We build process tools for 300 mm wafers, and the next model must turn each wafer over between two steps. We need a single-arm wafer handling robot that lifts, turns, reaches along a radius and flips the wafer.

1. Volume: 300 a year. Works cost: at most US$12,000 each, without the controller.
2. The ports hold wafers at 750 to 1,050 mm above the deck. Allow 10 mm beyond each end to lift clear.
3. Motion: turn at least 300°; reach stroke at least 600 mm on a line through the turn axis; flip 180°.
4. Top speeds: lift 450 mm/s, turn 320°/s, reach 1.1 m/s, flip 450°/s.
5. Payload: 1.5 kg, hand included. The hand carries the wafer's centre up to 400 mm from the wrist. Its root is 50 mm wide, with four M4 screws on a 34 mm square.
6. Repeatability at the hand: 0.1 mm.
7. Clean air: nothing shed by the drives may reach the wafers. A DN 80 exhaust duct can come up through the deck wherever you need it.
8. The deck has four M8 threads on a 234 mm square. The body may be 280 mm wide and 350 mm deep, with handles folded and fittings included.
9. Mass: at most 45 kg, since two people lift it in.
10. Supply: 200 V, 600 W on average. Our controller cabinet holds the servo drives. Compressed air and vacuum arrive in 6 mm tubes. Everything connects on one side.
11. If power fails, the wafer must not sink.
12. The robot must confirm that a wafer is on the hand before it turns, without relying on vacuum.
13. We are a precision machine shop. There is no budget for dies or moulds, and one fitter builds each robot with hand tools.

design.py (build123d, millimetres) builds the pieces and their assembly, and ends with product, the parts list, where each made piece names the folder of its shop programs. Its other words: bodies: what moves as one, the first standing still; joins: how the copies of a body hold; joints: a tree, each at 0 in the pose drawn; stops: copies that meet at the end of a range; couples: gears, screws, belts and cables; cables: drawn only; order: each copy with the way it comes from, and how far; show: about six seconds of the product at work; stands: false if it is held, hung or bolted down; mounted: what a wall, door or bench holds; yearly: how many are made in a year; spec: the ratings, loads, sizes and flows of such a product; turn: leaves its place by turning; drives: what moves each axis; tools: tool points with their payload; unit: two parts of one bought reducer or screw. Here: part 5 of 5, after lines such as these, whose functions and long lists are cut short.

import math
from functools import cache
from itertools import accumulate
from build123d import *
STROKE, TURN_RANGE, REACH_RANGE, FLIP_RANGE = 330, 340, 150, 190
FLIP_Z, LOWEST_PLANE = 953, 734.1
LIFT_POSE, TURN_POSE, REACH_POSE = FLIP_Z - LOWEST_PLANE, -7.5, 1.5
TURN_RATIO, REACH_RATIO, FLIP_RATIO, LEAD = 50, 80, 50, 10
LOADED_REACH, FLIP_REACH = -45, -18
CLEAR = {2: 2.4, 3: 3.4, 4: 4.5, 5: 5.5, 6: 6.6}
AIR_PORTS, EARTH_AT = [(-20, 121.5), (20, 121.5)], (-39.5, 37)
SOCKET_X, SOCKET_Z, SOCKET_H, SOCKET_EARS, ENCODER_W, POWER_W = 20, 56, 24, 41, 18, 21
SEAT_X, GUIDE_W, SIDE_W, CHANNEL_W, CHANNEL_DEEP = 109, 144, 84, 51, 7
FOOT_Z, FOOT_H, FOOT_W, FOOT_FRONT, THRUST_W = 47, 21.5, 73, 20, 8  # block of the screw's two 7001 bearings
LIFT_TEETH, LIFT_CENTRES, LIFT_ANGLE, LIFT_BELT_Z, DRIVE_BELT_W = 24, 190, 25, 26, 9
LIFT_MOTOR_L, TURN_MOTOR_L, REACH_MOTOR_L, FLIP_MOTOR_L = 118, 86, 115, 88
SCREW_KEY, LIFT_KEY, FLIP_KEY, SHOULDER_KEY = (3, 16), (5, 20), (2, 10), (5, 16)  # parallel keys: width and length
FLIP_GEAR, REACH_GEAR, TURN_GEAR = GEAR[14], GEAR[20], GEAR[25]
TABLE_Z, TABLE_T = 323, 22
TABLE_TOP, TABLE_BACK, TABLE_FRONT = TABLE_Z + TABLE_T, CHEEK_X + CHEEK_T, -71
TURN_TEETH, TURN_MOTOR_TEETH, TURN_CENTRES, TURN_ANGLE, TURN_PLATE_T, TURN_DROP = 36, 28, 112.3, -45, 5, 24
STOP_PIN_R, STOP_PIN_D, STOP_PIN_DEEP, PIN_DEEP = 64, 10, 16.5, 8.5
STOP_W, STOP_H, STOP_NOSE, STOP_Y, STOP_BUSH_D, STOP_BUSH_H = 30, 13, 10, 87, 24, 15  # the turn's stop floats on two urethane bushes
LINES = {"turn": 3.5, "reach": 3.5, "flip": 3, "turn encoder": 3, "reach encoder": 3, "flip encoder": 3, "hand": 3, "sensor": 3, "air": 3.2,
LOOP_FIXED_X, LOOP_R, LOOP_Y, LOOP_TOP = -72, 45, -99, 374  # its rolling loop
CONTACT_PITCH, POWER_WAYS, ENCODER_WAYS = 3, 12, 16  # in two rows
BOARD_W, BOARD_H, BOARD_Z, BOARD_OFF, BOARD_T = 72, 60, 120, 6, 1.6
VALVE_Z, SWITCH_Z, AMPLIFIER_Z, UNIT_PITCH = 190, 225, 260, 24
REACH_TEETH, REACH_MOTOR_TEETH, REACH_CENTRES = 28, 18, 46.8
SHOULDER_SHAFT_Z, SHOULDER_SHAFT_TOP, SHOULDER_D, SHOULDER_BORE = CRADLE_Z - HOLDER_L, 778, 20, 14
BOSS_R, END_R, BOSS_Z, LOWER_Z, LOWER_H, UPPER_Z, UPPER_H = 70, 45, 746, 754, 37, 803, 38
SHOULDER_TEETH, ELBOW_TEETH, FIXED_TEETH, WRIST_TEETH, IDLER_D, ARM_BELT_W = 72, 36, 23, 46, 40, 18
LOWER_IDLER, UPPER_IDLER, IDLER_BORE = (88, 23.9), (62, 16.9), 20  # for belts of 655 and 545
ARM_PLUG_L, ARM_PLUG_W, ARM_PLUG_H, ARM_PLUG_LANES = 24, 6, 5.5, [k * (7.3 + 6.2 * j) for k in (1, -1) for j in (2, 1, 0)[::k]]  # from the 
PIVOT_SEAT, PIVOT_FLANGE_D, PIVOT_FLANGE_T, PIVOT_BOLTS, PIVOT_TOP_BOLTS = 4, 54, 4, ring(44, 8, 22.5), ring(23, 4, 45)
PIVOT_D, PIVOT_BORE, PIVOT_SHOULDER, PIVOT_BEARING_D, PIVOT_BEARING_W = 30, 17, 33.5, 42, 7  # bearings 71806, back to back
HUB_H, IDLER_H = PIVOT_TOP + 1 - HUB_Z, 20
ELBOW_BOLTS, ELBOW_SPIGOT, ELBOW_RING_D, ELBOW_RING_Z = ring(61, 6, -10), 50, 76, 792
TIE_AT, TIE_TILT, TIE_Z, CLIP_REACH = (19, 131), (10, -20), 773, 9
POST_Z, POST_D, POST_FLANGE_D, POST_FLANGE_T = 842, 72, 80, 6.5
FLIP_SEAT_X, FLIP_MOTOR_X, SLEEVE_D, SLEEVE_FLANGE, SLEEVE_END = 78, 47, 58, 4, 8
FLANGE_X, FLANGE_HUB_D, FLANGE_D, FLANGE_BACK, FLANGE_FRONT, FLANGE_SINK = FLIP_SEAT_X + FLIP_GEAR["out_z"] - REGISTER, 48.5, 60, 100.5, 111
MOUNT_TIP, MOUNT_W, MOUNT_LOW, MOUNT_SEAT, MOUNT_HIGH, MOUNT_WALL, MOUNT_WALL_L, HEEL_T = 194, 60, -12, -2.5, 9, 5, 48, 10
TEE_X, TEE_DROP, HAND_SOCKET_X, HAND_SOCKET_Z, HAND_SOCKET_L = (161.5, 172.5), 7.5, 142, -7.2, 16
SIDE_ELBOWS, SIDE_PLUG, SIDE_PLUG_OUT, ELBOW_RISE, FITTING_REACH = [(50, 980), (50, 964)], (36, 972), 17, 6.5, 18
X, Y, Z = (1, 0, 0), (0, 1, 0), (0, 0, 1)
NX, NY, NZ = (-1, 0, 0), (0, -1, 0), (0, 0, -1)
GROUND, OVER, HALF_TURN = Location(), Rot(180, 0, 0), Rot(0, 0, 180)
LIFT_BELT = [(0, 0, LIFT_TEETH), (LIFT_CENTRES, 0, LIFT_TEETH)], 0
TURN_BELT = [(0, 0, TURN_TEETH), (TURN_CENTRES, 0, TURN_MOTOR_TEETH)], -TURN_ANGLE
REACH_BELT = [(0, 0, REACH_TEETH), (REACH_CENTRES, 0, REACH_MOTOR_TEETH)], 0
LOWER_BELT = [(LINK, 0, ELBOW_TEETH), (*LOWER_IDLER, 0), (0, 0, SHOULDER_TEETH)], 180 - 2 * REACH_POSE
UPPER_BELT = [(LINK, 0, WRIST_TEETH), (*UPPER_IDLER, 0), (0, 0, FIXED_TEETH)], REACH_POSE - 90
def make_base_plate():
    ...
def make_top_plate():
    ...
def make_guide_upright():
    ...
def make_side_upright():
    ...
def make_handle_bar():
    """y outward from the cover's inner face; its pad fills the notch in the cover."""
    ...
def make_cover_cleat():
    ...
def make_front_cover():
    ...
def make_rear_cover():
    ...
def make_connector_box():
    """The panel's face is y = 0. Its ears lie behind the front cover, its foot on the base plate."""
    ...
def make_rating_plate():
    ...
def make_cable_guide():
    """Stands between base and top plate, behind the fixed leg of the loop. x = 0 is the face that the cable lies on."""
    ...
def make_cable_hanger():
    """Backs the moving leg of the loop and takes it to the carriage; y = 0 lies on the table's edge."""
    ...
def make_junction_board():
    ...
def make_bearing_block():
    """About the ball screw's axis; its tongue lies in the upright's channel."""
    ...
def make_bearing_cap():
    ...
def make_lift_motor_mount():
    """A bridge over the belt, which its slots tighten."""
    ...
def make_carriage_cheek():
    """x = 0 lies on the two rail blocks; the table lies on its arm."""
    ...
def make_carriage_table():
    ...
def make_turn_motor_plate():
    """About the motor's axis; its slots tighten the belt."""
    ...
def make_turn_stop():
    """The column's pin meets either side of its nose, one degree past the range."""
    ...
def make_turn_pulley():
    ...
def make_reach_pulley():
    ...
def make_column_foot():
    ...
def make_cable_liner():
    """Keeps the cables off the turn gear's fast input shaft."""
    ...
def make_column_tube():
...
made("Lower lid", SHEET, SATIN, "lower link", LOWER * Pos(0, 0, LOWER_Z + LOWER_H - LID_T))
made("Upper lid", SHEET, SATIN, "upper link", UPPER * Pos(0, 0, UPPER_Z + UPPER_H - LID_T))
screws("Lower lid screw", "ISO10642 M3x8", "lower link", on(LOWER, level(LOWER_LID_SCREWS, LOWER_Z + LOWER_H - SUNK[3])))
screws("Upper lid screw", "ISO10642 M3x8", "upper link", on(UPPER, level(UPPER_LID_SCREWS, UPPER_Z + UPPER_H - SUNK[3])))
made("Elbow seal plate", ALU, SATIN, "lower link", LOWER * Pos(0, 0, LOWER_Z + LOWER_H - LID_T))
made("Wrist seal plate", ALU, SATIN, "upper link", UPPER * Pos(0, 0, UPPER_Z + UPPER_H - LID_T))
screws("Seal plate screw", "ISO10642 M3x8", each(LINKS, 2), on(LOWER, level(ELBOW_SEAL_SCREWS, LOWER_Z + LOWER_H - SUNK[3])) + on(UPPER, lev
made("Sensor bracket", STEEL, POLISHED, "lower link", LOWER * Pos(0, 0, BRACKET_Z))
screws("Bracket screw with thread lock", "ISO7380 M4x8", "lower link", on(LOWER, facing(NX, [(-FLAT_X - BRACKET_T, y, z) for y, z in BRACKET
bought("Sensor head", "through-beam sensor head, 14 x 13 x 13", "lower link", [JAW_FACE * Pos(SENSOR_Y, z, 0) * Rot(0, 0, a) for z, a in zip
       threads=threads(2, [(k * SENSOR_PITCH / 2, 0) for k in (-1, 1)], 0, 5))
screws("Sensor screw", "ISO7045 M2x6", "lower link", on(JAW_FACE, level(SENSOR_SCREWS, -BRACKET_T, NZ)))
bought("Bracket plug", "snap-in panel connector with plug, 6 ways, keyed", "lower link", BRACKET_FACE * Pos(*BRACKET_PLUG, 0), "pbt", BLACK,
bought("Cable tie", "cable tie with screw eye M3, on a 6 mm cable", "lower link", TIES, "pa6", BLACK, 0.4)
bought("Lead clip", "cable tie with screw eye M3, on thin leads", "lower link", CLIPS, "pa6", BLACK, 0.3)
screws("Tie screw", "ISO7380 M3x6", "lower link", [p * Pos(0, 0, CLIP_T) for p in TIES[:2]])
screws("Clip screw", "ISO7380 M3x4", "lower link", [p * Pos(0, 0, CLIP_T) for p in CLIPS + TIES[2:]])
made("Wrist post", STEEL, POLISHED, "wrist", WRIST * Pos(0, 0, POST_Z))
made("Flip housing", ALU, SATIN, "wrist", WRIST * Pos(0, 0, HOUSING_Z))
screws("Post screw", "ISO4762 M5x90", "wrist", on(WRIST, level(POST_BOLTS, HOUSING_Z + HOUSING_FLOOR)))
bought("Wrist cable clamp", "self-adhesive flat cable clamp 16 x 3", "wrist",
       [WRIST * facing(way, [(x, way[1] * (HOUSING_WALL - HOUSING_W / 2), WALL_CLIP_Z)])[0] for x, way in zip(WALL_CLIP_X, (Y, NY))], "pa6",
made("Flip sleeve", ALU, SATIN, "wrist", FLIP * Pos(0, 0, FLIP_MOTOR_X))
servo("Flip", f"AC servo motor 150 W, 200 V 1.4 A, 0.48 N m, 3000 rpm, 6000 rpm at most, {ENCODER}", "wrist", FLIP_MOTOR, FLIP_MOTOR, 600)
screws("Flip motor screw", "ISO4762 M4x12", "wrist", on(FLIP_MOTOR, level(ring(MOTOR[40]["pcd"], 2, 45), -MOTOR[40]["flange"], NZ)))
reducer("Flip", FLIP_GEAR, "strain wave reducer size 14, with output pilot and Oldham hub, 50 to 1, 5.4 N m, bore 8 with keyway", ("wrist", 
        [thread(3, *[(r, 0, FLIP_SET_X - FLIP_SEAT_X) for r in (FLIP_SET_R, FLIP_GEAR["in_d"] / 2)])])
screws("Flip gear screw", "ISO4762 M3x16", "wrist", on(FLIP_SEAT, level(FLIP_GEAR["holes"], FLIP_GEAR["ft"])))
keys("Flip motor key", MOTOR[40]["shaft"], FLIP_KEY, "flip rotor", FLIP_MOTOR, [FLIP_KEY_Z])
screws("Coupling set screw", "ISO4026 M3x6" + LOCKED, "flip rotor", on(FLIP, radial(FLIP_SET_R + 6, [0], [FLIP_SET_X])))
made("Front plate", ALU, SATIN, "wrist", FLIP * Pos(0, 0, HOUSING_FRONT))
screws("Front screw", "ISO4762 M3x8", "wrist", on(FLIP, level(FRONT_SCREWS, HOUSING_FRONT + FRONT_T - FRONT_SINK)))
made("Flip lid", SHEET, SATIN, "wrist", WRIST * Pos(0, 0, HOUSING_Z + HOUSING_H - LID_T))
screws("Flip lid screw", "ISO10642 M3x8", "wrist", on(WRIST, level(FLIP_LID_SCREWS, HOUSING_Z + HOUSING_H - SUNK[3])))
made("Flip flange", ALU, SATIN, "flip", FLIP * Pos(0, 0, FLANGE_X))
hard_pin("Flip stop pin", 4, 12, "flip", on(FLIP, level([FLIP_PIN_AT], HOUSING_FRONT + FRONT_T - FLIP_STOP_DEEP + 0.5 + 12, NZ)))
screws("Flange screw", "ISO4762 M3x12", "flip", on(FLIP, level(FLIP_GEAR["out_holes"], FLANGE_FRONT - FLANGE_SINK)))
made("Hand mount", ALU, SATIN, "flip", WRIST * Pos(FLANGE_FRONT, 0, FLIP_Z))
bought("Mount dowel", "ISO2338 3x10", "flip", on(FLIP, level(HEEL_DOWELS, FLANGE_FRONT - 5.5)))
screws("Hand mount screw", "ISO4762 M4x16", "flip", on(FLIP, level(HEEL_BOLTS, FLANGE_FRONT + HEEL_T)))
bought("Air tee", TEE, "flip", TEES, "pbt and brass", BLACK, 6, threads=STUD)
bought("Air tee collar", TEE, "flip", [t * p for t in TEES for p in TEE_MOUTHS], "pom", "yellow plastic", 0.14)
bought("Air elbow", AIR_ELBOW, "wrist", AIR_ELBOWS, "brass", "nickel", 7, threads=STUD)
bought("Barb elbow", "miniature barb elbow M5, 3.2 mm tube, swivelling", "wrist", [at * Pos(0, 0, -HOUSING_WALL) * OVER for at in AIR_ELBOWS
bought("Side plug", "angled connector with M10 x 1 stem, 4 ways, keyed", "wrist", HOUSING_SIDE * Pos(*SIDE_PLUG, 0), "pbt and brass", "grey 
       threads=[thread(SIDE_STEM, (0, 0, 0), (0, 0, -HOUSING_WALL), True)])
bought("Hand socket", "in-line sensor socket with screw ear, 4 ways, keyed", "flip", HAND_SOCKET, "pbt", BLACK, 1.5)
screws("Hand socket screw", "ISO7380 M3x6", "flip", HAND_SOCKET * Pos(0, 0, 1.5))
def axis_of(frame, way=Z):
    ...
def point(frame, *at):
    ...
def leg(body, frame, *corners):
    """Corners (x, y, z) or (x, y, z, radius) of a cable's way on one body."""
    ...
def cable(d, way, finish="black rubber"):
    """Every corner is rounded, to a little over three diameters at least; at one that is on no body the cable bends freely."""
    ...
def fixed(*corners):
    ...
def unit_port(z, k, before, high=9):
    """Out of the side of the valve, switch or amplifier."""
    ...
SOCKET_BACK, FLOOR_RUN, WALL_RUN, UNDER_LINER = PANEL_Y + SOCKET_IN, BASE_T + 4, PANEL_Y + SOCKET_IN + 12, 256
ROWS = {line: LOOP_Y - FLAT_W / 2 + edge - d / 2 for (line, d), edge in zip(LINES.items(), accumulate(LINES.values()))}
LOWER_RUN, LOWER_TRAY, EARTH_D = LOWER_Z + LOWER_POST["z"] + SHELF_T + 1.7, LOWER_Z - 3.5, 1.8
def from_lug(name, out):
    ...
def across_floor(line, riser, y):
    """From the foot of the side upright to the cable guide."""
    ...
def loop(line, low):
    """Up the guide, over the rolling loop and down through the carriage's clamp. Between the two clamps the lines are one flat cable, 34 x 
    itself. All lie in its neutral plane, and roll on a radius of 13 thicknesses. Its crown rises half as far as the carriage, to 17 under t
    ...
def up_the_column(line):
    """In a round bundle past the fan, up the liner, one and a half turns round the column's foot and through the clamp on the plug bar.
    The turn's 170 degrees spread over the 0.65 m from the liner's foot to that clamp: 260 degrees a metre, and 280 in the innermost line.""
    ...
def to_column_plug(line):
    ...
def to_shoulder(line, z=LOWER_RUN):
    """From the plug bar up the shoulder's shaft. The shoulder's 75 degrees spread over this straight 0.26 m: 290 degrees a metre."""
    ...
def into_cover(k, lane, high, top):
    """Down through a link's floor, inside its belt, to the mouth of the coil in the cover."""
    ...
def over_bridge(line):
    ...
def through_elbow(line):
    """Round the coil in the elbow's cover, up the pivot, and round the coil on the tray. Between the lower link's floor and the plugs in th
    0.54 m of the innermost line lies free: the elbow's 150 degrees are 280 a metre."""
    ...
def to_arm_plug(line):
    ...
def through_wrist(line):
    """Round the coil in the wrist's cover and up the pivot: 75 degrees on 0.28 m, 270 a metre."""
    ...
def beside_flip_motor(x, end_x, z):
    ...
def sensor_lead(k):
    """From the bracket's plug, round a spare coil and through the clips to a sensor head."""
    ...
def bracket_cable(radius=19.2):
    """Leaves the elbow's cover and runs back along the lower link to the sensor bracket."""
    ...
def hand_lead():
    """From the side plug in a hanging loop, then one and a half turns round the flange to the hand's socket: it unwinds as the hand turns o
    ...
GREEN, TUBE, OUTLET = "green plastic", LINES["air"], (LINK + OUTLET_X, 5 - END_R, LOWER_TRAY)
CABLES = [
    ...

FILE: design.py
    cable(3, to_arm_plug("hand")), cable(3, through_wrist("hand") + beside_flip_motor(2, SIDE_PLUG[0] - 3, SIDE_PLUG[1])), cable(3, hand_lead()),
    # Wafer sensor: from its amplifier to the plug bar, on to the bracket's plug, in a sleeve where it lies outside, and to both heads
    cable(3, unit_port(AMPLIFIER_Z + 9, -1, 22, 9) + fixed((100, 30, VALVE_Z - 10), (82, 33, BOARD_Z + 45), (92, 28, 70), (107, -46, 62)) + across_floor("sensor", (110, -63), -63) + to_column_plug("sensor")),
    cable(3, over_bridge("sensor") + into_cover(0, 3, 0.5, LOWER_RUN) + leg("lower link", LOWER, (OUTLET[0], -35, LOWER_TRAY)) + bracket_cable(18)),
    cable(6, leg("lower link", LOWER, OUTLET) + bracket_cable()),
    cable(2, sensor_lead(0)), cable(2, sensor_lead(1)),
    # Protective earth: from the inlet to the post and the base plate, in the flat cable to the carriage, on to the column, to each link and to the flip housing
    cable(2.5, from_lug("post", 11) + fixed((-36, WALL_RUN - 6, 62), (-35, WALL_RUN - 4, 30), (SOCKET_X - 7, WALL_RUN - 2, 30), (SOCKET_X - 7, SOCKET_BACK - 6, SOCKET_Z - SOCKET_H / 2)), GREEN),
    cable(2.5, from_lug("post", 11) + fixed((-41, WALL_RUN - 6, 62), (-41, WALL_RUN - 4, 24)) + from_lug("base plate", 16)[::-1], GREEN),
    cable(LINES["earth"], from_lug("flat cable", 6) + fixed((LOOP_FIXED_X, ROWS["earth"], FLOOR_RUN)) + loop("earth", 284) + leg("carriage", GROUND, (0, -84, 284)) + from_lug("carriage", 10)[::-1], GREEN),
    cable(LINES["earth"], from_lug("carriage", 10) + leg("carriage", GROUND, (-10, -80, UNDER_LINER + 6)) + up_the_column("earth") + leg("column", COLUMN, (-20, -8, 490)) + from_lug("column", 19)[::-1], GREEN),
    cable(EARTH_D, to_shoulder("lower earth", LOWER_RUN + 2.3) + leg("lower link", LOWER, (30, -18, LOWER_RUN + 2.3)) + from_lug("lower link", 10)[::-1], GREEN),
    cable(EARTH_D, through_elbow("earth") + from_lug("upper link", 8)[::-1], GREEN),
    cable(EARTH_D, from_lug("upper link", 7) + leg("upper link", PLUG_CLIP, (-34, -22, 7.2), (-16, -20, 7.2), (-10, ARM_PLUG_LANES[-1], 4.3), (13, ARM_PLUG_LANES[-1], 4.3), (29, -6, 4.3)) + through_wrist("earth") + from_lug("wrist", 7)[::-1], GREEN),
]

# ================================================================ Order of assembly
def copies(*names):
    """Names of pieces give all their copies; "Pivot shaft-2" gives that one."""
    return [c for n in names for c in ([f"{n}-{k + 1}" for k in range(len(COPIES[n]))] if n in COPIES else [n])]


def some(name, *numbers):
    return [f"{name}-{k}" for k in numbers]


def put(names, way=None, travel=0):
    names = copies(*([names] if isinstance(names, str) else names))
    return [{"put": names, "from": list(way), "travel": travel} if way else {"put": names}]


def drive(*names, travel=45, way=Z):
    """Screws, nuts and fittings come in along their own axes."""
    steps = {}
    for copy in copies(*names):
        name, _, number = copy.rpartition("-")
        steps.setdefault(tuple(axis_of(COPIES[name][int(number) - 1][1], way)), []).append(copy)
    return [{"put": group, "from": list(along), "travel": travel} for along, group in steps.items()]


def aside(name, steps, way, travel):
    return [{"group": name, "steps": steps}, {"put": ["@" + name], "from": list(way), "travel": travel}]


def wind(name):
    return [{"put": copies(name), "in_place": "wound"}]


def rings(name, *numbers):
    return [c for ring_name in ("inner", "outer") for c in some(f"{name} {ring_name} ring", *(numbers or [1]))]


def gear(name):
    return [f"{name} gear {part}" for part in ("housing", "output", "input")]


def motor(name):
    return [f"{name} motor", f"{name} rotor"]


def pivot(k):
    count = len(PIVOT_BOLTS)
    return put(f"Pivot shaft-{k}", Z, 60) + drive(*copies("Pivot screw")[count * (k - 1):count * k])


def under(k, cover):
    return put(cover, NZ, 20) + drive(*some("Under-cover screw", *range(3 * k - 2, 3 * k + 1)), travel=25)


def earth(*names):
    numbers = [list(EARTHS).index(name) + 1 for name in names]
    return [step for k in numbers for step in drive(f"Toothed washer-{k}", travel=10) + drive(f"Earth lug-{k}", travel=10) + drive(f"Earth screw-{k - 1}")]


def plugs(k, place):
    return aside(f"{place.lower()} plugs", put(f"Plug clip-{k}") + [s for plug in copies(f"{place} plug", f"{place} union") for s in drive(plug, travel=30)], axis_of(COPIES["Plug clip"][k - 1][1]), 20)


def arm_belt(k, name):
    return (wind(name) + put([f"Idler wheel-{k}", f"Idler inner ring-{k}"], Z, 40) + put(f"Idler eccentric-{k}", Z, 40) + put(f"Lock plate-{k}", Z, 20) +
            drive(f"Lock screw-{k}", f"Idler screw-{k}") + earth(LINKS[k - 1]))


def close_link(k, lid, plate):
    return put(plate, Z, 30) + drive(*some("Seal plate screw", 2 * k - 1, 2 * k)) + put(lid, Z, 30) + drive(f"{lid} screw")


def hub_on_pivot(k, hub):
    return aside(hub.lower(), put(hub) + put(rings("Pivot bearing", 2 * k - 1), NZ, 20) + put(f"Bearing spacer-{k}", Z, 50) + put(rings("Pivot bearing", 2 * k), Z, 20), Z, 60)


def thread_in(names, *path):
    return [{"put": copies(*names), "path": [list(move) for move in path]}]


BLOCKS_ASIDE = {f"Rail block-{k}": [0, 0, 90 * (-1) ** k] for k in (1, 2, 3, 4)}  # slid along their rails
UNDER_BLOCKS = some("Rail screw", 5, 6, 13, 14)


AHEAD, BEHIND = axis_of(FLIP), axis_of(FLIP, NZ)
# The harness comes in made-up lengths with their plugs: the panel's tails to the connectors on the cable guide; the flat cable from there to the turn and reach
# motors and the plug bar; the arm's length to the upper link and the bracket; the wrist's. Each is laid before its covers and lids are closed. Lugs and slim plugs
# pass the hollow shafts one by one: the wafer sensor's from the elbow cover down, the hand lead's in through the side plug's thread. Cables have no steps here
# The machine shop presses in pins, bearings and clinch nuts beforehand, and hands over the shoulder pulley at 170 degrees, to be dropped on its shaft
ORDER = (
    put("Base plate") + put("Fan guard", Z, 10) + put("Exhaust fan", Z, 30) + drive("Fan screw", *some("Lift buffer", 1, 2, 3, 4)) + put("Cover cleat", Z, 20) + drive("Cleat screw") + earth("base plate", "flat cable") +
    aside("loop guide", put("Cable guide") + drive(*some("Clamp nut", 1, 2)) + drive("Power connector", "Encoder connector") + drive("Connector screw") +
          drive("Cable clamp-1") + drive(*some("Clamp screw", 1, 2)), Z, 20) + drive(*some("Guide screw", 1, 2)) +
    aside("guide", put("Guide upright") + drive("Frame dowel") + put(["Rail-1", *some("Rail block", 1, 2)], X, 40) + put(["Rail-2", *some("Rail block", 3, 4)], X, 40) +
          drive(*[c for c in copies("Rail screw") if c not in UNDER_BLOCKS]) + [{**drive(*UNDER_BLOCKS)[0], "aside": BLOCKS_ASIDE}] +
          put("Carriage cheek", X, 30) + drive("Cheek screw") +
          aside("screw", put("Bearing block") + put(rings("Thrust bearing", 1), Z, 30) + put(rings("Thrust bearing", 2), Z, 30) + put("Bearing cap", Z, 20) + drive("Cap screw") +
                put(["Ball screw", "Ball nut"], Z, 70) + put("Lock nut", NZ, 50) + drive("Screw key", travel=10) + put("Screw pulley", NZ, 40) + drive("Screw pulley set screw") +
                put(rings("Top bearing"), Z, 20) + put("Circlip", Z, 20), X, 120) + drive("Block screw", travel=60), Z, 60) +
    aside("side", put("Side upright") + drive("Board standoff") + put("Junction board", NX, 20) + drive("Board screw") + put(["Grip valve", "Vacuum switch", "Sensor amplifier"], NX, 20) + drive("Unit screw"), Z, 40) +
    drive("Base screw") +
    wind("Lift belt") + put("Lift motor mount", Z, 40) + drive("Mount screw") +
    aside("lift drive", put(motor("Lift")) + drive("Lift motor key", travel=10) + put("Lift motor pulley", NZ, 40) + drive("Lift motor pulley set screw"), Z, 60) + drive("Lift motor screw", travel=130) +
    aside("column", put("Carriage table") + earth("carriage") + put(gear("Turn"), Z, 50) + drive("Turn gear screw") + put("Turn pulley", NZ, 30) + drive("Turn pulley screw") +
          aside("stop", put("Turn stop") + put("Turn stop bush", Z, 20), Z, 20) + drive("Stop screw") +
          aside("hanger", put("Cable hanger") + drive(*some("Clamp nut", 3, 4)) + drive("Cable clamp-2") + drive(*some("Clamp screw", 3, 4)), NY, 20) + drive("Hanger screw") +
          aside("tube", put("Column tube") + put("Column foot", NZ, 30) + drive("Tube foot screw", "Turn stop pin"), Z, 40) + drive("Foot screw", travel=380) + put("Cable liner", Z, 470) + drive("Liner screw", travel=380) +
          put("Plug bar", Z, 290) + drive("Plug bar screw") + drive("Bundle clamp") + drive("Bundle clamp screw") + plugs(1, "Column") + drive("Shelf screw-4") + earth("column", "arm") +
          aside("reach drive", put("Shoulder collar") + drive("Cradle dowel") + put(gear("Reach"), Z, 60) + drive("Reach gear screw") + put("Reach pulley", NZ, 30) + drive("Reach pulley screw") +
                aside("cradle", put("Reach cradle") + put("Shaft dowel", Z, 20) + put("Shaft holder", NZ, 20) + drive("Holder screw") +
                      aside("shaft", put("Shoulder shaft") + drive(*some("Shoulder key", 1, 3), travel=10), NZ, 140) + drive("Shaft screw") +
                      put(motor("Reach"), NZ, 40) + drive("Reach motor screw") + drive("Reach motor nut") + put("Reach motor pulley", Z, 60) +
                      drive("Reach motor pulley set screw") + wind("Reach belt"), NZ, 120) +  # the belt hangs on the motor's pulley, and slides on to the open end of the gear's
                drive("Cradle screw", travel=70), Z, 200) +
          drive("Tube head screw") + drive("Column shell", travel=90, way=Y) + drive("Shell screw") +
          aside("turn drive", put("Turn motor plate") + put(motor("Turn"), Z, 40) + drive("Turn motor screw") + put("Turn motor pulley", NZ, 40) + drive("Turn motor pulley set screw"), NZ, 130) +
          drive("Plate screw") + wind("Turn belt"), Z, 260) +
    drive("Table screw") + thread_in(["Nut screw"], (0, 0, -90), (60, 0, 0), (0, 170, 0)) +
    aside("box", put("Connector box") + drive("Box nut", travel=10) + put("Rating plate", NY, 10) + put(["Air union", "Air union collar"], NY, 30) + drive("Air union nut", travel=20) +
          put(["Signal socket", "Signal socket shell"], Y, 30) + put(["Encoder socket", "Encoder socket flange"], NY, 30) + put(["Power inlet", "Power inlet flange"], NY, 30) +
          drive("Jack post", "Socket screw", "Earth post") + put("Toothed washer-1", Y, 12) + put("Earth lug-1", Y, 12) + drive("Earth nut", "Jack nut", travel=12), NY, 60) + drive("Box screw", travel=15) +
    aside("top", put("Top plate") + drive(*some("Lift buffer", 5, 6, 7, 8)) + put("Handle bar", NZ, 20) + drive("Bar screw") +
          drive("Handle pivot", travel=20, way=Y) + drive("Handle screw", travel=25), Z, 330) +
    thread_in(some("Top screw", 1, 3), (0, 0, -30), (0, -90, 0)) + thread_in(some("Top screw", 2, 4), (0, 0, -30), (0, 90, 0)) + drive("Guide screw-3", travel=20) +
    put("Front cover", NY, 160) + put("Rear cover", Y, 130) + drive("Cover screw", "Box ear screw") + drive("Handle", travel=20, way=Y) + drive("Handle pin", travel=25) +
    aside("lower link", put("Lower link") + put(rings("Shoulder bearing"), NZ, 30) + drive("Shoulder stop pin") + pivot(1) + put("Elbow pulley dowel", Z, 20) + hub_on_pivot(1, "Elbow hub"), Z, 50) + drive("Link screw") +
    drive(*some("Shoulder key", 2, 4), travel=10) + put("Shoulder pulley", Z, 40) + put("Shoulder cable bush", Z, 150) + arm_belt(1, "Lower belt") +
    put("Cable bridge", Z, 20) + put("Shelf clip", Z, 20) + drive(*some("Shelf screw", 1, 2)) + close_link(1, "Lower lid", "Elbow seal plate") + put("Elbow ring", Z, 30) +
    aside("upper link", put("Upper link") + pivot(2) + under(2, "Wrist cover") + hub_on_pivot(2, "Wrist hub") + put("Pivot cable bush-2", Z, 60) + put("Wrist clamp ring", Z, 20) + drive("Clamp ring screw"), Z, 30) + drive("Elbow screw") +
    put("Pivot cable bush-1", Z, 80) + put("Elbow pulley", Z, 50) + drive("Elbow pulley screw") + arm_belt(2, "Upper belt") + put("Coil tray", Z, 40) +
    plugs(2, "Arm") + drive("Shelf screw-3") + close_link(2, "Upper lid", "Wrist seal plate") + under(1, "Elbow cover") +
    put("Wrist post", Z, 30) + put("Flip housing", Z, 20) + drive("Post screw", travel=170) + earth("wrist") + drive("Barb elbow", "Wrist cable clamp", travel=15) +
    aside("flip drive", put(gear("Flip")) + put("Flip sleeve", BEHIND, 70) + aside("flip motor", put(motor("Flip")) + drive("Flip motor key", travel=10), BEHIND, 40) +
          drive("Flip motor screw", "Coupling set screw"), AHEAD, 160) +
    drive("Flip gear screw") + put("Front plate", AHEAD, 20) + drive("Front screw") +
    aside("flange", put("Flip flange") + drive("Flip stop pin", "Mount dowel"), AHEAD, 20) + drive("Flange screw") +
    aside("hand mount", put("Hand mount") + [s for k in (1, 2) for s in put([f"Air tee-{k}", *some("Air tee collar", 2 * k - 1, 2 * k)], NZ, 20)] + drive("Hand socket") + drive("Hand socket screw"), AHEAD, 20) + drive("Hand mount screw", travel=20) +
    drive("Air elbow", "Side plug") + put("Flip lid", Z, 20) + drive("Flip lid screw") +
    aside("bracket", put("Sensor bracket") + drive("Sensor head", travel=20) + drive("Sensor screw") + drive("Bracket plug") +
          drive("Lead clip", "Cable tie-3", travel=10) + drive("Clip screw", travel=10), axis_of(LOWER, NX), 40) + drive("Bracket screw with thread lock", travel=20) +
    drive("Cable tie-1", "Cable tie-2") + drive("Tie screw"))


def hinge(name, base, frame, z=0, limits=None, moves=None, way=Z, **more):
    return {"name": name, "type": "hinge", "on": base, "moves": moves or name, "at": point(frame, 0, 0, z), "axis": axis_of(frame, way), **({"range": limits} if limits else {}), **more}


def placed(name, piece):
    return [place * piece for _, place in COPIES[name]]


REACH_LIMITS = [-REACH_RANGE / 2 - REACH_POSE, REACH_RANGE / 2 - REACH_POSE]
BODIES = {}
for name, spots in COPIES.items():
    for k, (body, _) in enumerate(spots):
        BODIES.setdefault(body, []).append(f"{name}-{k + 1}")

if __name__ == "__main__":
    assembly = Compound(children=[
        *placed("Base plate", make_base_plate()),  # Base plate
        *placed("Guide upright", make_guide_upright()),  # Guide upright
        *placed("Side upright", make_side_upright()),  # Side upright
        *placed("Top plate", make_top_plate()),  # Top plate
        *placed("Base screw", cap_screw(6, 20)),  # Base screw
        *placed("Top screw", cap_screw(5, 20)),  # Top screw
        *placed("Frame dowel", dowel(6, 16)),  # Frame dowel
        *placed("Front cover", make_front_cover()),  # Front cover
        *placed("Rear cover", make_rear_cover()),  # Rear cover
        *placed("Cover cleat", make_cover_cleat()),  # Cover cleat
        *placed("Cleat screw", cap_screw(4, 25)),  # Cleat screw
        *placed("Cover screw", button_screw(4, 8)),  # Cover screw
        *placed("Box ear screw", button_screw(3, 6)),  # Box ear screw

        *placed("Handle bar", make_handle_bar()),  # Handle bar
        *placed("Bar screw", cap_screw(4, 16)),  # Bar screw
        *placed("Handle pivot", make_handle_pivot()),  # Handle pivot
        *placed("Handle", make_handle()),  # Handle
        *placed("Handle pin", dowel(3, 16)),  # Handle pin
        *placed("Handle screw", cap_screw(4, 20)),  # Handle screw
        *placed("Exhaust fan", make_fan()),  # Exhaust fan
        *placed("Fan guard", make_fan_guard()),  # Fan guard
        *placed("Fan screw", cap_screw(4, 35)),  # Fan screw
        *placed("Connector box", make_connector_box()),  # Connector box
        *placed("Box screw", cap_screw(4, 10)),  # Box screw
        *placed("Rating plate", make_rating_plate()),  # Rating plate
        *placed("Air union", make_air_union()),  # Air union
        *placed("Air union collar", release_collar(14, 6, 3)),  # Air union collar
        *placed("Air union nut", hex_nut(14, 17, 4)),  # Air union nut
        *placed("Signal socket", make_dsub()),  # Signal socket
        *placed("Signal socket shell", make_dsub_shell()),  # Signal socket shell
        *placed("Jack post", standoff(4.8, 5, 6, 4)),  # Jack post
        *placed("Jack nut", hex_nut(3, 5.5, 2.4)),  # Jack nut
        *placed("Encoder socket", panel_socket(ENCODER_W, 4)),  # Encoder socket
        *placed("Encoder socket flange", socket_flange(ENCODER_W)),  # Encoder socket flange
        *placed("Power inlet", panel_socket(POWER_W, 4)),  # Power inlet
        *placed("Power inlet flange", socket_flange(POWER_W)),  # Power inlet flange
        *placed("Socket screw", button_screw(3, 6)),  # Socket screw
        *placed("Earth post", make_earth_post()),  # Earth post
        *placed("Toothed washer", make_toothed_washer()),  # Toothed washer
        *placed("Earth lug", make_earth_lug()),  # Earth lug
        *placed("Earth nut", hex_nut(4, 7, 3.2)),  # Earth nut
        *placed("Earth screw", cap_screw(4, 10)),  # Earth screw
        *placed("Box nut", make_clinch_nut()),  # Box nut
        *placed("Junction board", make_junction_board()),  # Junction board
        *placed("Board standoff", standoff(5.5, BOARD_OFF, 6, 5)),  # Board standoff
        *placed("Board screw", button_screw(3, 6)),  # Board screw
        *placed("Grip valve", wall_unit(30, 22)),  # Grip valve
        *placed("Vacuum switch", wall_unit(22, 18)),  # Vacuum switch
        *placed("Sensor amplifier", wall_unit(28, 14)),  # Sensor amplifier
        *placed("Unit screw", cap_screw(3, 8)),  # Unit screw
        *placed("Cable guide", make_cable_guide()),  # Cable guide
        *placed("Guide screw", cap_screw(4, 8)),  # Guide screw
        *placed("Power connector", line_connector(POWER_WAYS)),  # Power connector
        *placed("Encoder connector", line_connector(ENCODER_WAYS)),  # Encoder connector
        *placed("Connector screw", button_screw(3, 6)),  # Connector screw
        *placed("Cable hanger", make_cable_hanger()),  # Cable hanger
        *placed("Hanger screw", cap_screw(4, 10)),  # Hanger screw
        *placed("Cable clamp", make_cable_clamp()),  # Cable clamp
        *placed("Clamp screw", cap_screw(3, 12)),  # Clamp screw
        *placed("Clamp nut", make_clinch_nut()),  # Clamp nut
        *placed("Rail", make_rail()),  # Rail
        *placed("Rail block", make_rail_block()),  # Rail block
        *placed("Rail screw", cap_screw(4, 20)),  # Rail screw
        *placed("Carriage cheek", make_carriage_cheek()),  # Carriage cheek
        *placed("Cheek screw", cap_screw(4, 12)),  # Cheek screw
        *placed("Bearing block", make_bearing_block()),  # Bearing block
        *placed("Block screw", cap_screw(5, 45)),  # Block screw
        *placed("Thrust bearing inner ring", inner_ring(12, 28, THRUST_W)),  # Thrust bearing inner ring
        *placed("Thrust bearing outer ring", outer_ring(12, 28, THRUST_W)),  # Thrust bearing outer ring
        *placed("Bearing cap", make_bearing_cap()),  # Bearing cap
        *placed("Cap screw", cap_screw(3, 10)),  # Cap screw
        *placed("Ball screw", make_ball_screw()),  # Ball screw
        *placed("Ball nut", make_ball_nut()),  # Ball nut
        *placed("Nut screw", cap_screw(5, 20)),  # Nut screw
        *placed("Lock nut", make_lock_nut()),  # Lock nut
        *placed("Top bearing inner ring", inner_ring(10, 19, 5)),  # Top bearing inner ring
        *placed("Top bearing outer ring", outer_ring(10, 19, 5)),  # Top bearing outer ring
        *placed("Circlip", make_circlip()),  # Circlip
        *placed("Screw key", parallel_key(*SCREW_KEY)),  # Screw key
        *placed("Screw pulley", stock_pulley(LIFT_TEETH, 10, SCREW_KEY)),  # Screw pulley
        *placed("Screw pulley set screw", set_screw(4, 6)),  # Screw pulley set screw
        *placed("Lift motor mount", make_lift_motor_mount()),  # Lift motor mount
        *placed("Mount screw", cap_screw(5, 40)),  # Mount screw
        *placed("Lift motor", servo_case(60, LIFT_MOTOR_L)),  # Lift motor
        *placed("Lift rotor", servo_rotor(60, LIFT_MOTOR_L, LIFT_KEY, LIFT_KEY_Z)),  # Lift rotor
        *placed("Lift motor screw", cap_screw(5, 12)),  # Lift motor screw
        *placed("Lift motor key", parallel_key(*LIFT_KEY)),  # Lift motor key
        *placed("Lift motor pulley", stock_pulley(LIFT_TEETH, 14, LIFT_KEY, 1)),  # Lift motor pulley
        *placed("Lift motor pulley set screw", set_screw(4, 6)),  # Lift motor pulley set screw
        *placed("Lift belt", belt(*LIFT_BELT, DRIVE_BELT_W)),  # Lift belt
        *placed("Lift buffer", make_buffer()),  # Lift buffer
        *placed("Carriage table", make_carriage_table()),  # Carriage table
        *placed("Table screw", cap_screw(6, 35)),  # Table screw
        *placed("Turn gear housing", gear_housing(TURN_GEAR)),  # Turn gear housing
        *placed("Turn gear output", gear_output(TURN_GEAR)),  # Turn gear output
        *placed("Turn gear input", gear_input(TURN_GEAR)),  # Turn gear input
        *placed("Turn gear screw", cap_screw(4, 16)),  # Turn gear screw
        *placed("Turn pulley", make_turn_pulley()),  # Turn pulley
        *placed("Turn pulley screw", cap_screw(3, 35)),  # Turn pulley screw
        *placed("Turn motor plate", make_turn_motor_plate()),  # Turn motor plate
        *placed("Plate screw", cap_screw(5, 40)),  # Plate screw
        *placed("Turn motor", servo_case(60, TURN_MOTOR_L)),  # Turn motor
        *placed("Turn rotor", servo_rotor(60, TURN_MOTOR_L)),  # Turn rotor
        *placed("Turn motor screw", cap_screw(5, 12)),  # Turn motor screw
        *placed("Turn motor pulley", stock_pulley(TURN_MOTOR_TEETH, 14)),  # Turn motor pulley
        *placed("Turn motor pulley set screw", set_screw(4, 6)),  # Turn motor pulley set screw
        *placed("Turn belt", belt(*TURN_BELT, DRIVE_BELT_W)),  # Turn belt
        *placed("Turn stop", make_turn_stop()),  # Turn stop
        *placed("Turn stop bush", turned([(STOP_BUSH_D, STOP_BUSH_H)], [(CLEAR[6], STOP_BUSH_H)])),  # Turn stop bush
        *placed("Stop screw", cap_screw(6, 30)),  # Stop screw
        *placed("Column foot", make_column_foot()),  # Column foot
        *placed("Turn stop pin", hard_dowel(STOP_PIN_D, 28)),  # Turn stop pin
        *placed("Foot screw", cap_screw(4, 14)),  # Foot screw
        *placed("Cable liner", make_cable_liner()),  # Cable liner
        *placed("Liner screw", cap_screw(3, 8)),  # Liner screw
        *placed("Column tube", make_column_tube()),  # Column tube
        *placed("Tube foot screw", cap_screw(4, 30)),  # Tube foot screw
        *placed("Tube head screw", cap_screw(4, 20)),  # Tube head screw
        *placed("Plug bar", make_plug_bar()),  # Plug bar
        *placed("Plug bar screw", flat_screw(4, 16)),  # Plug bar screw
        *placed("Bundle clamp", make_bundle_clamp()),  # Bundle clamp
        *placed("Bundle clamp screw", cap_screw(3, 25)),  # Bundle clamp screw
        *placed("Column shell", make_column_shell()),  # Column shell
        *placed("Shell screw", flat_screw(3, 8)),  # Shell screw
        *placed("Shoulder collar", make_shoulder_collar()),  # Shoulder collar
        *placed("Reach gear housing", gear_housing(REACH_GEAR)),  # Reach gear housing
        *placed("Reach gear output", gear_output(REACH_GEAR)),  # Reach gear output
        *placed("Reach gear input", gear_input(REACH_GEAR)),  # Reach gear input
        *placed("Reach gear screw", cap_screw(3, 16)),  # Reach gear screw
        *placed("Reach pulley", make_reach_pulley()),  # Reach pulley
        *placed("Reach pulley screw", cap_screw(3, 16)),  # Reach pulley screw
        *placed("Reach cradle", make_reach_cradle()),  # Reach cradle
        *placed("Cradle dowel", dowel(6, 16)),  # Cradle dowel
        *placed("Cradle screw", cap_screw(5, 40)),  # Cradle screw
        *placed("Reach motor", servo_case(40, REACH_MOTOR_L)),  # Reach motor
        *placed("Reach rotor", servo_rotor(40, REACH_MOTOR_L)),  # Reach rotor
        *placed("Reach motor screw", cap_screw(4, 16)),  # Reach motor screw
        *placed("Reach motor nut", hex_nut(4, 7, 3.2)),  # Reach motor nut
        *placed("Reach motor pulley", stock_pulley(REACH_MOTOR_TEETH, 8)),  # Reach motor pulley
        *placed("Reach motor pulley set screw", set_screw(4, 6)),  # Reach motor pulley set screw
        *placed("Reach belt", belt(*REACH_BELT, DRIVE_BELT_W)),  # Reach belt
        *placed("Shoulder shaft", make_shoulder_shaft()),  # Shoulder shaft
        *placed("Shaft holder", make_shaft_holder()),  # Shaft holder
        *placed("Holder screw", cap_screw(6, 16)),  # Holder screw
        *placed("Shaft screw", cap_screw(5, 20)),  # Shaft screw
        *placed("Shaft dowel", dowel(5, 12)),  # Shaft dowel
        *placed("Shoulder key", parallel_key(*SHOULDER_KEY)),  # Shoulder key
        *placed("Shoulder cable bush", cable_sleeve(SHOULDER_BORE, SHOULDER_SHAFT_L, 0.4)),  # Shoulder cable bush
        *placed("Shoulder bearing inner ring", inner_ring(20, 32, 7)),  # Shoulder bearing inner ring
        *placed("Shoulder bearing outer ring", outer_ring(20, 32, 7)),  # Shoulder bearing outer ring
        *placed("Shoulder pulley", make_shoulder_pulley()),  # Shoulder pulley
        *placed("Lower link", make_lower_link()),  # Lower link
        *placed("Shoulder stop pin", dowel(6, 16)),  # Shoulder stop pin
        *placed("Link screw", cap_screw(4, 12)),  # Link screw
        *placed("Upper link", make_upper_link()),  # Upper link
        *placed("Pivot shaft", make_pivot_shaft()),  # Pivot shaft
        *placed("Pivot screw", flat_screw(4, 8)),  # Pivot screw
        *placed("Pivot bearing inner ring", inner_ring(PIVOT_D, PIVOT_BEARING_D, PIVOT_BEARING_W)),  # Pivot bearing inner ring
        *placed("Pivot bearing outer ring", outer_ring(PIVOT_D, PIVOT_BEARING_D, PIVOT_BEARING_W)),  # Pivot bearing outer ring
        *placed("Bearing spacer", make_bearing_spacer()),  # Bearing spacer
        *placed("Elbow hub", make_elbow_hub()),  # Elbow hub
        *placed("Elbow ring", make_elbow_ring()),  # Elbow ring
        *placed("Elbow screw", cap_screw(4, 25)),  # Elbow screw
        *placed("Elbow pulley", make_elbow_pulley()),  # Elbow pulley
        *placed("Elbow pulley dowel", hard_dowel(3, 12)),  # Elbow pulley dowel
        *placed("Coil tray", make_coil_tray()),  # Coil tray
        *placed("Elbow pulley screw", cap_screw(3, 20)),  # Elbow pulley screw
        *placed("Wrist hub", make_wrist_hub()),  # Wrist hub
        *placed("Wrist clamp ring", make_wrist_clamp_ring()),  # Wrist clamp ring
        *placed("Clamp ring screw", cap_screw(3, 10)),  # Clamp ring screw
        *placed("Pivot cable bush", cable_sleeve(PIVOT_BORE, PIVOT_H - 6)),  # Pivot cable bush
        *placed("Cable bridge", make_cable_bridge()),  # Cable bridge
        *placed("Shelf clip", make_shelf_clip()),  # Shelf clip
        *placed("Plug clip", make_plug_clip()),  # Plug clip
        *placed("Shelf screw", button_screw(3, 8)),  # Shelf screw
        *placed("Column plug", make_arm_plug()),  # Column plug
        *placed("Column union", make_arm_union()),  # Column union
        *placed("Arm plug", make_arm_plug()),  # Arm plug
        *placed("Arm union", make_arm_union()),  # Arm union
        *placed("Lower belt", belt(*LOWER_BELT, ARM_BELT_W)),  # Lower belt
        *placed("Upper belt", belt(*UPPER_BELT, ARM_BELT_W)),  # Upper belt
        *placed("Idler wheel", make_idler_wheel()),  # Idler wheel
        *placed("Idler inner ring", turned([(IDLER_BORE + 4, IDLER_H)], [(IDLER_BORE, IDLER_H)])),  # Idler inner ring
        *placed("Idler eccentric", make_idler_eccentric()),  # Idler eccentric
        *placed("Idler screw", button_screw(5, 12)),  # Idler screw
        *placed("Lock plate", make_lock_plate()),  # Lock plate
        *placed("Lock screw", button_screw(4, 8)),  # Lock screw
        *placed("Elbow cover", make_elbow_cover()),  # Elbow cover
        *placed("Wrist cover", make_wrist_cover()),  # Wrist cover
        *placed("Under-cover screw", flat_screw(3, 16)),  # Under-cover screw
        *placed("Lower lid", make_lower_lid()),  # Lower lid
        *placed("Upper lid", make_upper_lid()),  # Upper lid
        *placed("Lower lid screw", flat_screw(3, 8)),  # Lower lid screw
        *placed("Upper lid screw", flat_screw(3, 8)),  # Upper lid screw
        *placed("Elbow seal plate", make_elbow_seal_plate()),  # Elbow seal plate
        *placed("Wrist seal plate", make_wrist_seal_plate()),  # Wrist seal plate
        *placed("Seal plate screw", flat_screw(3, 8)),  # Seal plate screw
        *placed("Sensor bracket", make_sensor_bracket()),  # Sensor bracket
        *placed("Bracket screw with thread lock", button_screw(4, 8)),  # Bracket screw with thread lock
        *placed("Sensor head", make_sensor_head()),  # Sensor head
        *placed("Sensor screw", pan_screw(2, 6)),  # Sensor screw
        *placed("Bracket plug", make_bracket_plug()),  # Bracket plug
        *placed("Cable tie", cable_clip(6.2, CLIP_REACH, 2)),  # Cable tie
        *placed("Lead clip", cable_clip(3, 7)),  # Lead clip
        *placed("Tie screw", button_screw(3, 6)),  # Tie screw
        *placed("Clip screw", button_screw(3, 4)),  # Clip screw
        *placed("Wrist post", make_wrist_post()),  # Wrist post
        *placed("Flip housing", make_flip_housing()),  # Flip housing
        *placed("Post screw", cap_screw(5, 90)),  # Post screw
        *placed("Wrist cable clamp", make_wall_clip()),  # Wrist cable clamp
        *placed("Flip sleeve", make_flip_sleeve()),  # Flip sleeve
        *placed("Flip motor", servo_case(40, FLIP_MOTOR_L)),  # Flip motor
        *placed("Flip rotor", servo_rotor(40, FLIP_MOTOR_L, FLIP_KEY, FLIP_KEY_Z)),  # Flip rotor
        *placed("Flip motor screw", cap_screw(4, 12)),  # Flip motor screw
        *placed("Flip gear housing", gear_housing(FLIP_GEAR)),  # Flip gear housing
        *placed("Flip gear output", gear_output(FLIP_GEAR)),  # Flip gear output
        *placed("Flip gear input", make_flip_gear_input()),  # Flip gear input
        *placed("Flip gear screw", cap_screw(3, 16)),  # Flip gear screw
        *placed("Flip motor key", parallel_key(*FLIP_KEY)),  # Flip motor key
        *placed("Coupling set screw", set_screw(3, 6)),  # Coupling set screw
        *placed("Front plate", make_front_plate()),  # Front plate
        *placed("Front screw", cap_screw(3, 8)),  # Front screw
        *placed("Flip lid", make_flip_lid()),  # Flip lid
        *placed("Flip lid screw", flat_screw(3, 8)),  # Flip lid screw
        *placed("Flip flange", make_flip_flange()),  # Flip flange
        *placed("Flip stop pin", hard_dowel(4, 12)),  # Flip stop pin
        *placed("Flange screw", cap_screw(3, 12)),  # Flange screw
        *placed("Hand mount", make_hand_mount()),  # Hand mount
        *placed("Mount dowel", dowel(3, 10)),  # Mount dowel
        *placed("Hand mount screw", cap_screw(4, 16)),  # Hand mount screw
        *placed("Air tee", make_air_tee()),  # Air tee
        *placed("Air tee collar", release_collar(9, 4, 2)),  # Air tee collar
        *placed("Air elbow", make_air_elbow()),  # Air elbow
        *placed("Barb elbow", make_barb_elbow()),  # Barb elbow
        *placed("Side plug", make_side_plug()),  # Side plug
        *placed("Hand socket", make_hand_socket()),  # Hand socket
        *placed("Hand socket screw", button_screw(3, 6)),  # Hand socket screw
    ])

product = {
    "name": "Single-arm 300 mm wafer handling robot with flip wrist",
    "yearly": 300,

    "pieces": PIECES,
    "bodies": BODIES,
    "joins": [*[[pin, "Guide upright-1", "press"] for pin in copies("Frame dowel")], *[[pin, "Shoulder collar-1", "press"] for pin in copies("Cradle dowel")],
              *[[pin, "Flip flange-1", "press"] for pin in copies("Mount dowel", "Flip stop pin")], ["Turn stop pin-1", "Column foot-1", "press"], ["Shoulder stop pin-1", "Lower link-1", "press"],
              ["Shoulder bearing inner ring-1", "Shoulder shaft-1", "press"],  # a push fit under the pulley's hub
              ["Shoulder bearing outer ring-1", "Lower link-1", "press"], ["Shoulder pulley-1", "Shoulder shaft-1", "press"], ["Shaft dowel-1", "Reach cradle-1", "press"],
              *[[pin, "Pivot shaft-1", "press"] for pin in copies("Elbow pulley dowel")], ["Coil tray-1", "Elbow pulley-1", "press"], *[[bush, "Turn stop-1", "press"] for bush in copies("Turn stop bush")],
              *[[plug, f"Plug clip-{k}", "clamp"] for k, place in ((1, "Column"), (2, "Arm")) for plug in copies(f"{place} plug", f"{place} union")], ["Shaft holder-1", "Shoulder shaft-1", "clamp"],
              *[[nut, sheet, "press"] for nut, sheet in zip(copies("Box nut", "Clamp nut"), ["Connector box-1"] * 6 + ["Cable guide-1"] * 2 + ["Cable hanger-1"] * 2)],
              *[[race, hub, "press"] for race, hub in zip(copies("Pivot bearing outer ring"), each(["Elbow hub-1", "Wrist hub-1"], 2))],
              *[[pin, pivot, "press"] for pin, pivot in zip(copies("Handle pin"), copies("Handle pivot"))],
              *[[collar, fitting, "snap"] for collar, fitting in zip(copies("Air union collar", "Air tee collar"), copies("Air union") + each(copies("Air tee"), 2))],
              ["Shoulder cable bush-1", "Shoulder shaft-1", "snap"], ["Bracket plug-1", "Sensor bracket-1", "snap"], ["Rating plate-1", "Connector box-1", "glue"],
              *[[clamp, "Flip housing-1", "glue"] for clamp in copies("Wrist cable clamp")]],
    "joints": [
        {"name": "lift", "type": "slide", "on": "frame", "moves": "carriage", "at": [-SEAT_X, 0, TABLE_Z], "axis": list(Z), "range": [-LIFT_POSE, STROKE - LIFT_POSE]},
        hinge("turn", "carriage", COLUMN, TABLE_TOP, [-TURN_RANGE / 2 - TURN_POSE, TURN_RANGE / 2 - TURN_POSE], "column"),
        hinge("shoulder", "column", LOWER, BOSS_Z, REACH_LIMITS, "lower link"),
        hinge("elbow", "lower link", UPPER, ELBOW_RING_Z, [-2 * a for a in REACH_LIMITS[::-1]], "upper link"),
        hinge("wrist", "upper link", WRIST, POST_Z, REACH_LIMITS),
        hinge("flip", "wrist", FLIP, FLANGE_X, [-90 - FLIP_RANGE / 2, FLIP_RANGE / 2 - 90]),
        hinge("lift screw", "frame", SCREW), hinge("lift rotor", "frame", LIFT_ROTOR, way=NZ),
        hinge("turn input", "carriage", TURN_SEAT), hinge("turn rotor", "carriage", TURN_ROTOR, way=NZ),
        hinge("reach input", "column", REACH_SEAT), hinge("reach rotor", "column", REACH_ROTOR),
        hinge("flip rotor", "wrist", FLIP, FLIP_MOTOR_X),
        hinge("lower idler", "lower link", IDLERS[0]), hinge("upper idler", "upper link", IDLERS[1]),
        hinge("front handle", "frame", HANDLES[0], 0, [0, 90], way=X, holds_by="hand"), hinge("rear handle", "frame", HANDLES[1], 0, [0, 90], way=X, holds_by="hand")],
    "stops": [{"joint": "front handle", "at": 90, "between": ["Handle-1", "Handle pivot-1"]}, {"joint": "rear handle", "at": 90, "between": ["Handle-2", "Handle pivot-3"]}],
    "couples": [
        {"follows": "lift screw", "drive": "lift", "ratio": -360 / LEAD, "between": ["Ball screw-1", "Ball nut-1"], "unit": True},
        {"follows": "lift rotor", "drive": "lift screw", "between": ["Lift motor pulley-1", "Screw pulley-1"], "belt": "Lift belt-1"},
        {"follows": "turn input", "drive": "turn", "ratio": -TURN_RATIO, "between": ["Turn gear input-1", "Turn gear output-1"], "unit": True},
        {"follows": "turn rotor", "drive": "turn input", "between": ["Turn motor pulley-1", "Turn pulley-1"], "belt": "Turn belt-1"},
        {"follows": "reach input", "drive": "shoulder", "ratio": -REACH_RATIO, "between": ["Reach gear input-1", "Reach gear output-1"], "unit": True},
        {"follows": "reach rotor", "drive": "reach input", "between": ["Reach motor pulley-1", "Reach pulley-1"], "belt": "Reach belt-1"},
        # Each arm belt rides on its link round a pulley that stands still with the link before: the far pulley turns against the link.
        {"follows": "elbow", "drive": "shoulder", "ratio": -SHOULDER_TEETH / ELBOW_TEETH, "between": ["Elbow hub-1", "Shoulder pulley-1"], "belt": "Lower belt-1"},
        {"follows": "wrist", "drive": "elbow", "ratio": -FIXED_TEETH / WRIST_TEETH, "between": ["Wrist hub-1", "Elbow pulley-1"], "belt": "Upper belt-1"},
        # The idlers run on the belts' backs and so turn the other way; no belt is really crossed
        {"follows": "lower idler", "drive": "elbow", "between": ["Idler wheel-1", "Elbow hub-1"], "belt": "Lower belt-1", "crossed": True},
        {"follows": "upper idler", "drive": "wrist", "between": ["Idler wheel-2", "Wrist hub-1"], "belt": "Upper belt-1", "crossed": True},
        {"follows": "flip rotor", "drive": "flip", "ratio": -FLIP_RATIO, "between": ["Flip gear input-1", "Flip gear output-1"], "unit": True}],
    # Each rating holds at the joint's full speed. The lift has 0.64 N m at 3000 rpm, and 90% through the screw. Over its rated speed a motor gives its rated power;
    # a belt passes 97%, and a gear 80% of what its drag leaves: 0.56 N m at the turn's input, 0.33 at the reach's, 0.14 at the flip's.
    #   Turn:  400 W at 3860 rpm is 0.99 N m; (0.99 x 36/28 x 0.97 - 0.56) x 50 x 0.8 = 27 N m.
    #   Reach: 0.48 N m at 4290 rpm; (0.48 x 28/18 x 0.97 - 0.33) x 80 x 0.8 = 25 N m.
    #   Flip:  150 W at 4500 rpm is 0.318 N m; (0.318 - 0.14) x 50 x 0.8 = 7.1 N m, of which its gear bears 5.4.
    # The drivers limit each peak to three times the rating, and their thermal model trips on a lasting overload.
    "drives": [
        {"joint": "lift", "by": ["Lift motor-1", "Lift rotor-1"], "rated": 360, "peak": 1080, "speed": 500, "brake": True},
        {"joint": "turn", "by": ["Turn motor-1", "Turn rotor-1"], "rated": 22, "peak": 66, "speed": 360},
        {"joint": "shoulder", "by": ["Reach motor-1", "Reach rotor-1"], "rated": 17.9, "peak": 53, "speed": 207},
        {"joint": "flip", "by": ["Flip motor-1", "Flip rotor-1"], "rated": 5.4, "peak": 16, "speed": 540}],
    "tools": [{"on": "Hand mount-1", "at": point(WRIST, MOUNT_TIP, 0, FLIP_Z + MOUNT_SEAT), "payload_kg": 1.5}],
    # The four servo drivers, the two-channel stop circuit and the supplies stand in the controller's cabinet (200 V single phase, 4.1 A).
    #   A cycle moves lift and turn together (560 W at their ratings), or reach and flip (310 W).
    # Motor rail, 200 V three phase from the drivers, at the power inlet (10 A a pin): lift 1.6 A (4.8 at peak), turn 2.6 A (3.6) and reach 1.7 A (2.7) in 0.3 mm2
    #   ETFE cores, flip 1.4 A (1.6) in 0.2 mm2; one cable to each motor, with an earth core. The stop circuit cuts this rail.
    # Brake rail, 24 V 0.3 A from the controller's brake output, at the power inlet, in the lift motor's cable; the brake holds without it.
    # Encoder rail, 5 V 0.2 A from each driver, at the encoder socket; one screened cable to each encoder, which counts its turns without a battery.
    #   Zeros are stored once, and again for a drive whose belt is changed: the turn's on its zero pin, the shoulder's and the flip's against their steel stop pins, the lift's on a gauge under the table.
    # Control rail, 24 V 0.4 A, at the signal socket, to the junction board and its fuse: fan 0.1 A, valve 0.05 A (two sinking outputs),
    #   vacuum switch 0.04 A, sensor amplifier 0.04 A and the hand's two sensors 0.04 A (one input each); three leads to each but the fan.
    # Protective earth runs from the power inlet to the earth post and the base plate. From there a wire of its own runs in the flat cable to the carriage's table,
    #   on to the column's plug bar, to each link and to the flip housing, with a lug and toothed washer at each; shells, lids and bracket are bonded by their screws
    #   in bare countersinks and threads.
    "cables": CABLES,
    "order": ORDER,
    "show": [
        {"move": {"shoulder": 70}, "seconds": 0.7}, {"move": {"lift": 12}, "seconds": 0.3}, {"move": {"shoulder": FLIP_REACH - REACH_POSE}, "seconds": 0.8},
        {"move": {"flip": -180}, "seconds": 0.7}, {"move": {"shoulder": LOADED_REACH - REACH_POSE}, "seconds": 0.4}, {"move": {"turn": 100, "lift": -160}, "seconds": 0.9},
        {"move": {"shoulder": 70}, "seconds": 1}, {"move": {"lift": -172}, "seconds": 0.3}, {"move": {"lift": -160}, "seconds": 0.3},
        {"move": {"shoulder": 0}, "seconds": 0.6}, {"move": {"turn": 0, "lift": 0, "flip": 0}, "seconds": 1}],
    "stands": False,
    "mounted": ["Base plate-1"],

    "spec": {"grams": 40000, "volts": 200, "watts": 600,
             "flows": [{"of": "air", "bar": 5, "in": point(PANEL, *AIR_PORTS[0], UNION_OUT), "out": point(WRIST, TEE_X[1], 4 - FITTING_REACH, FLIP_Z + MOUNT_LOW - TEE_DROP), "bore": 2}]},
}
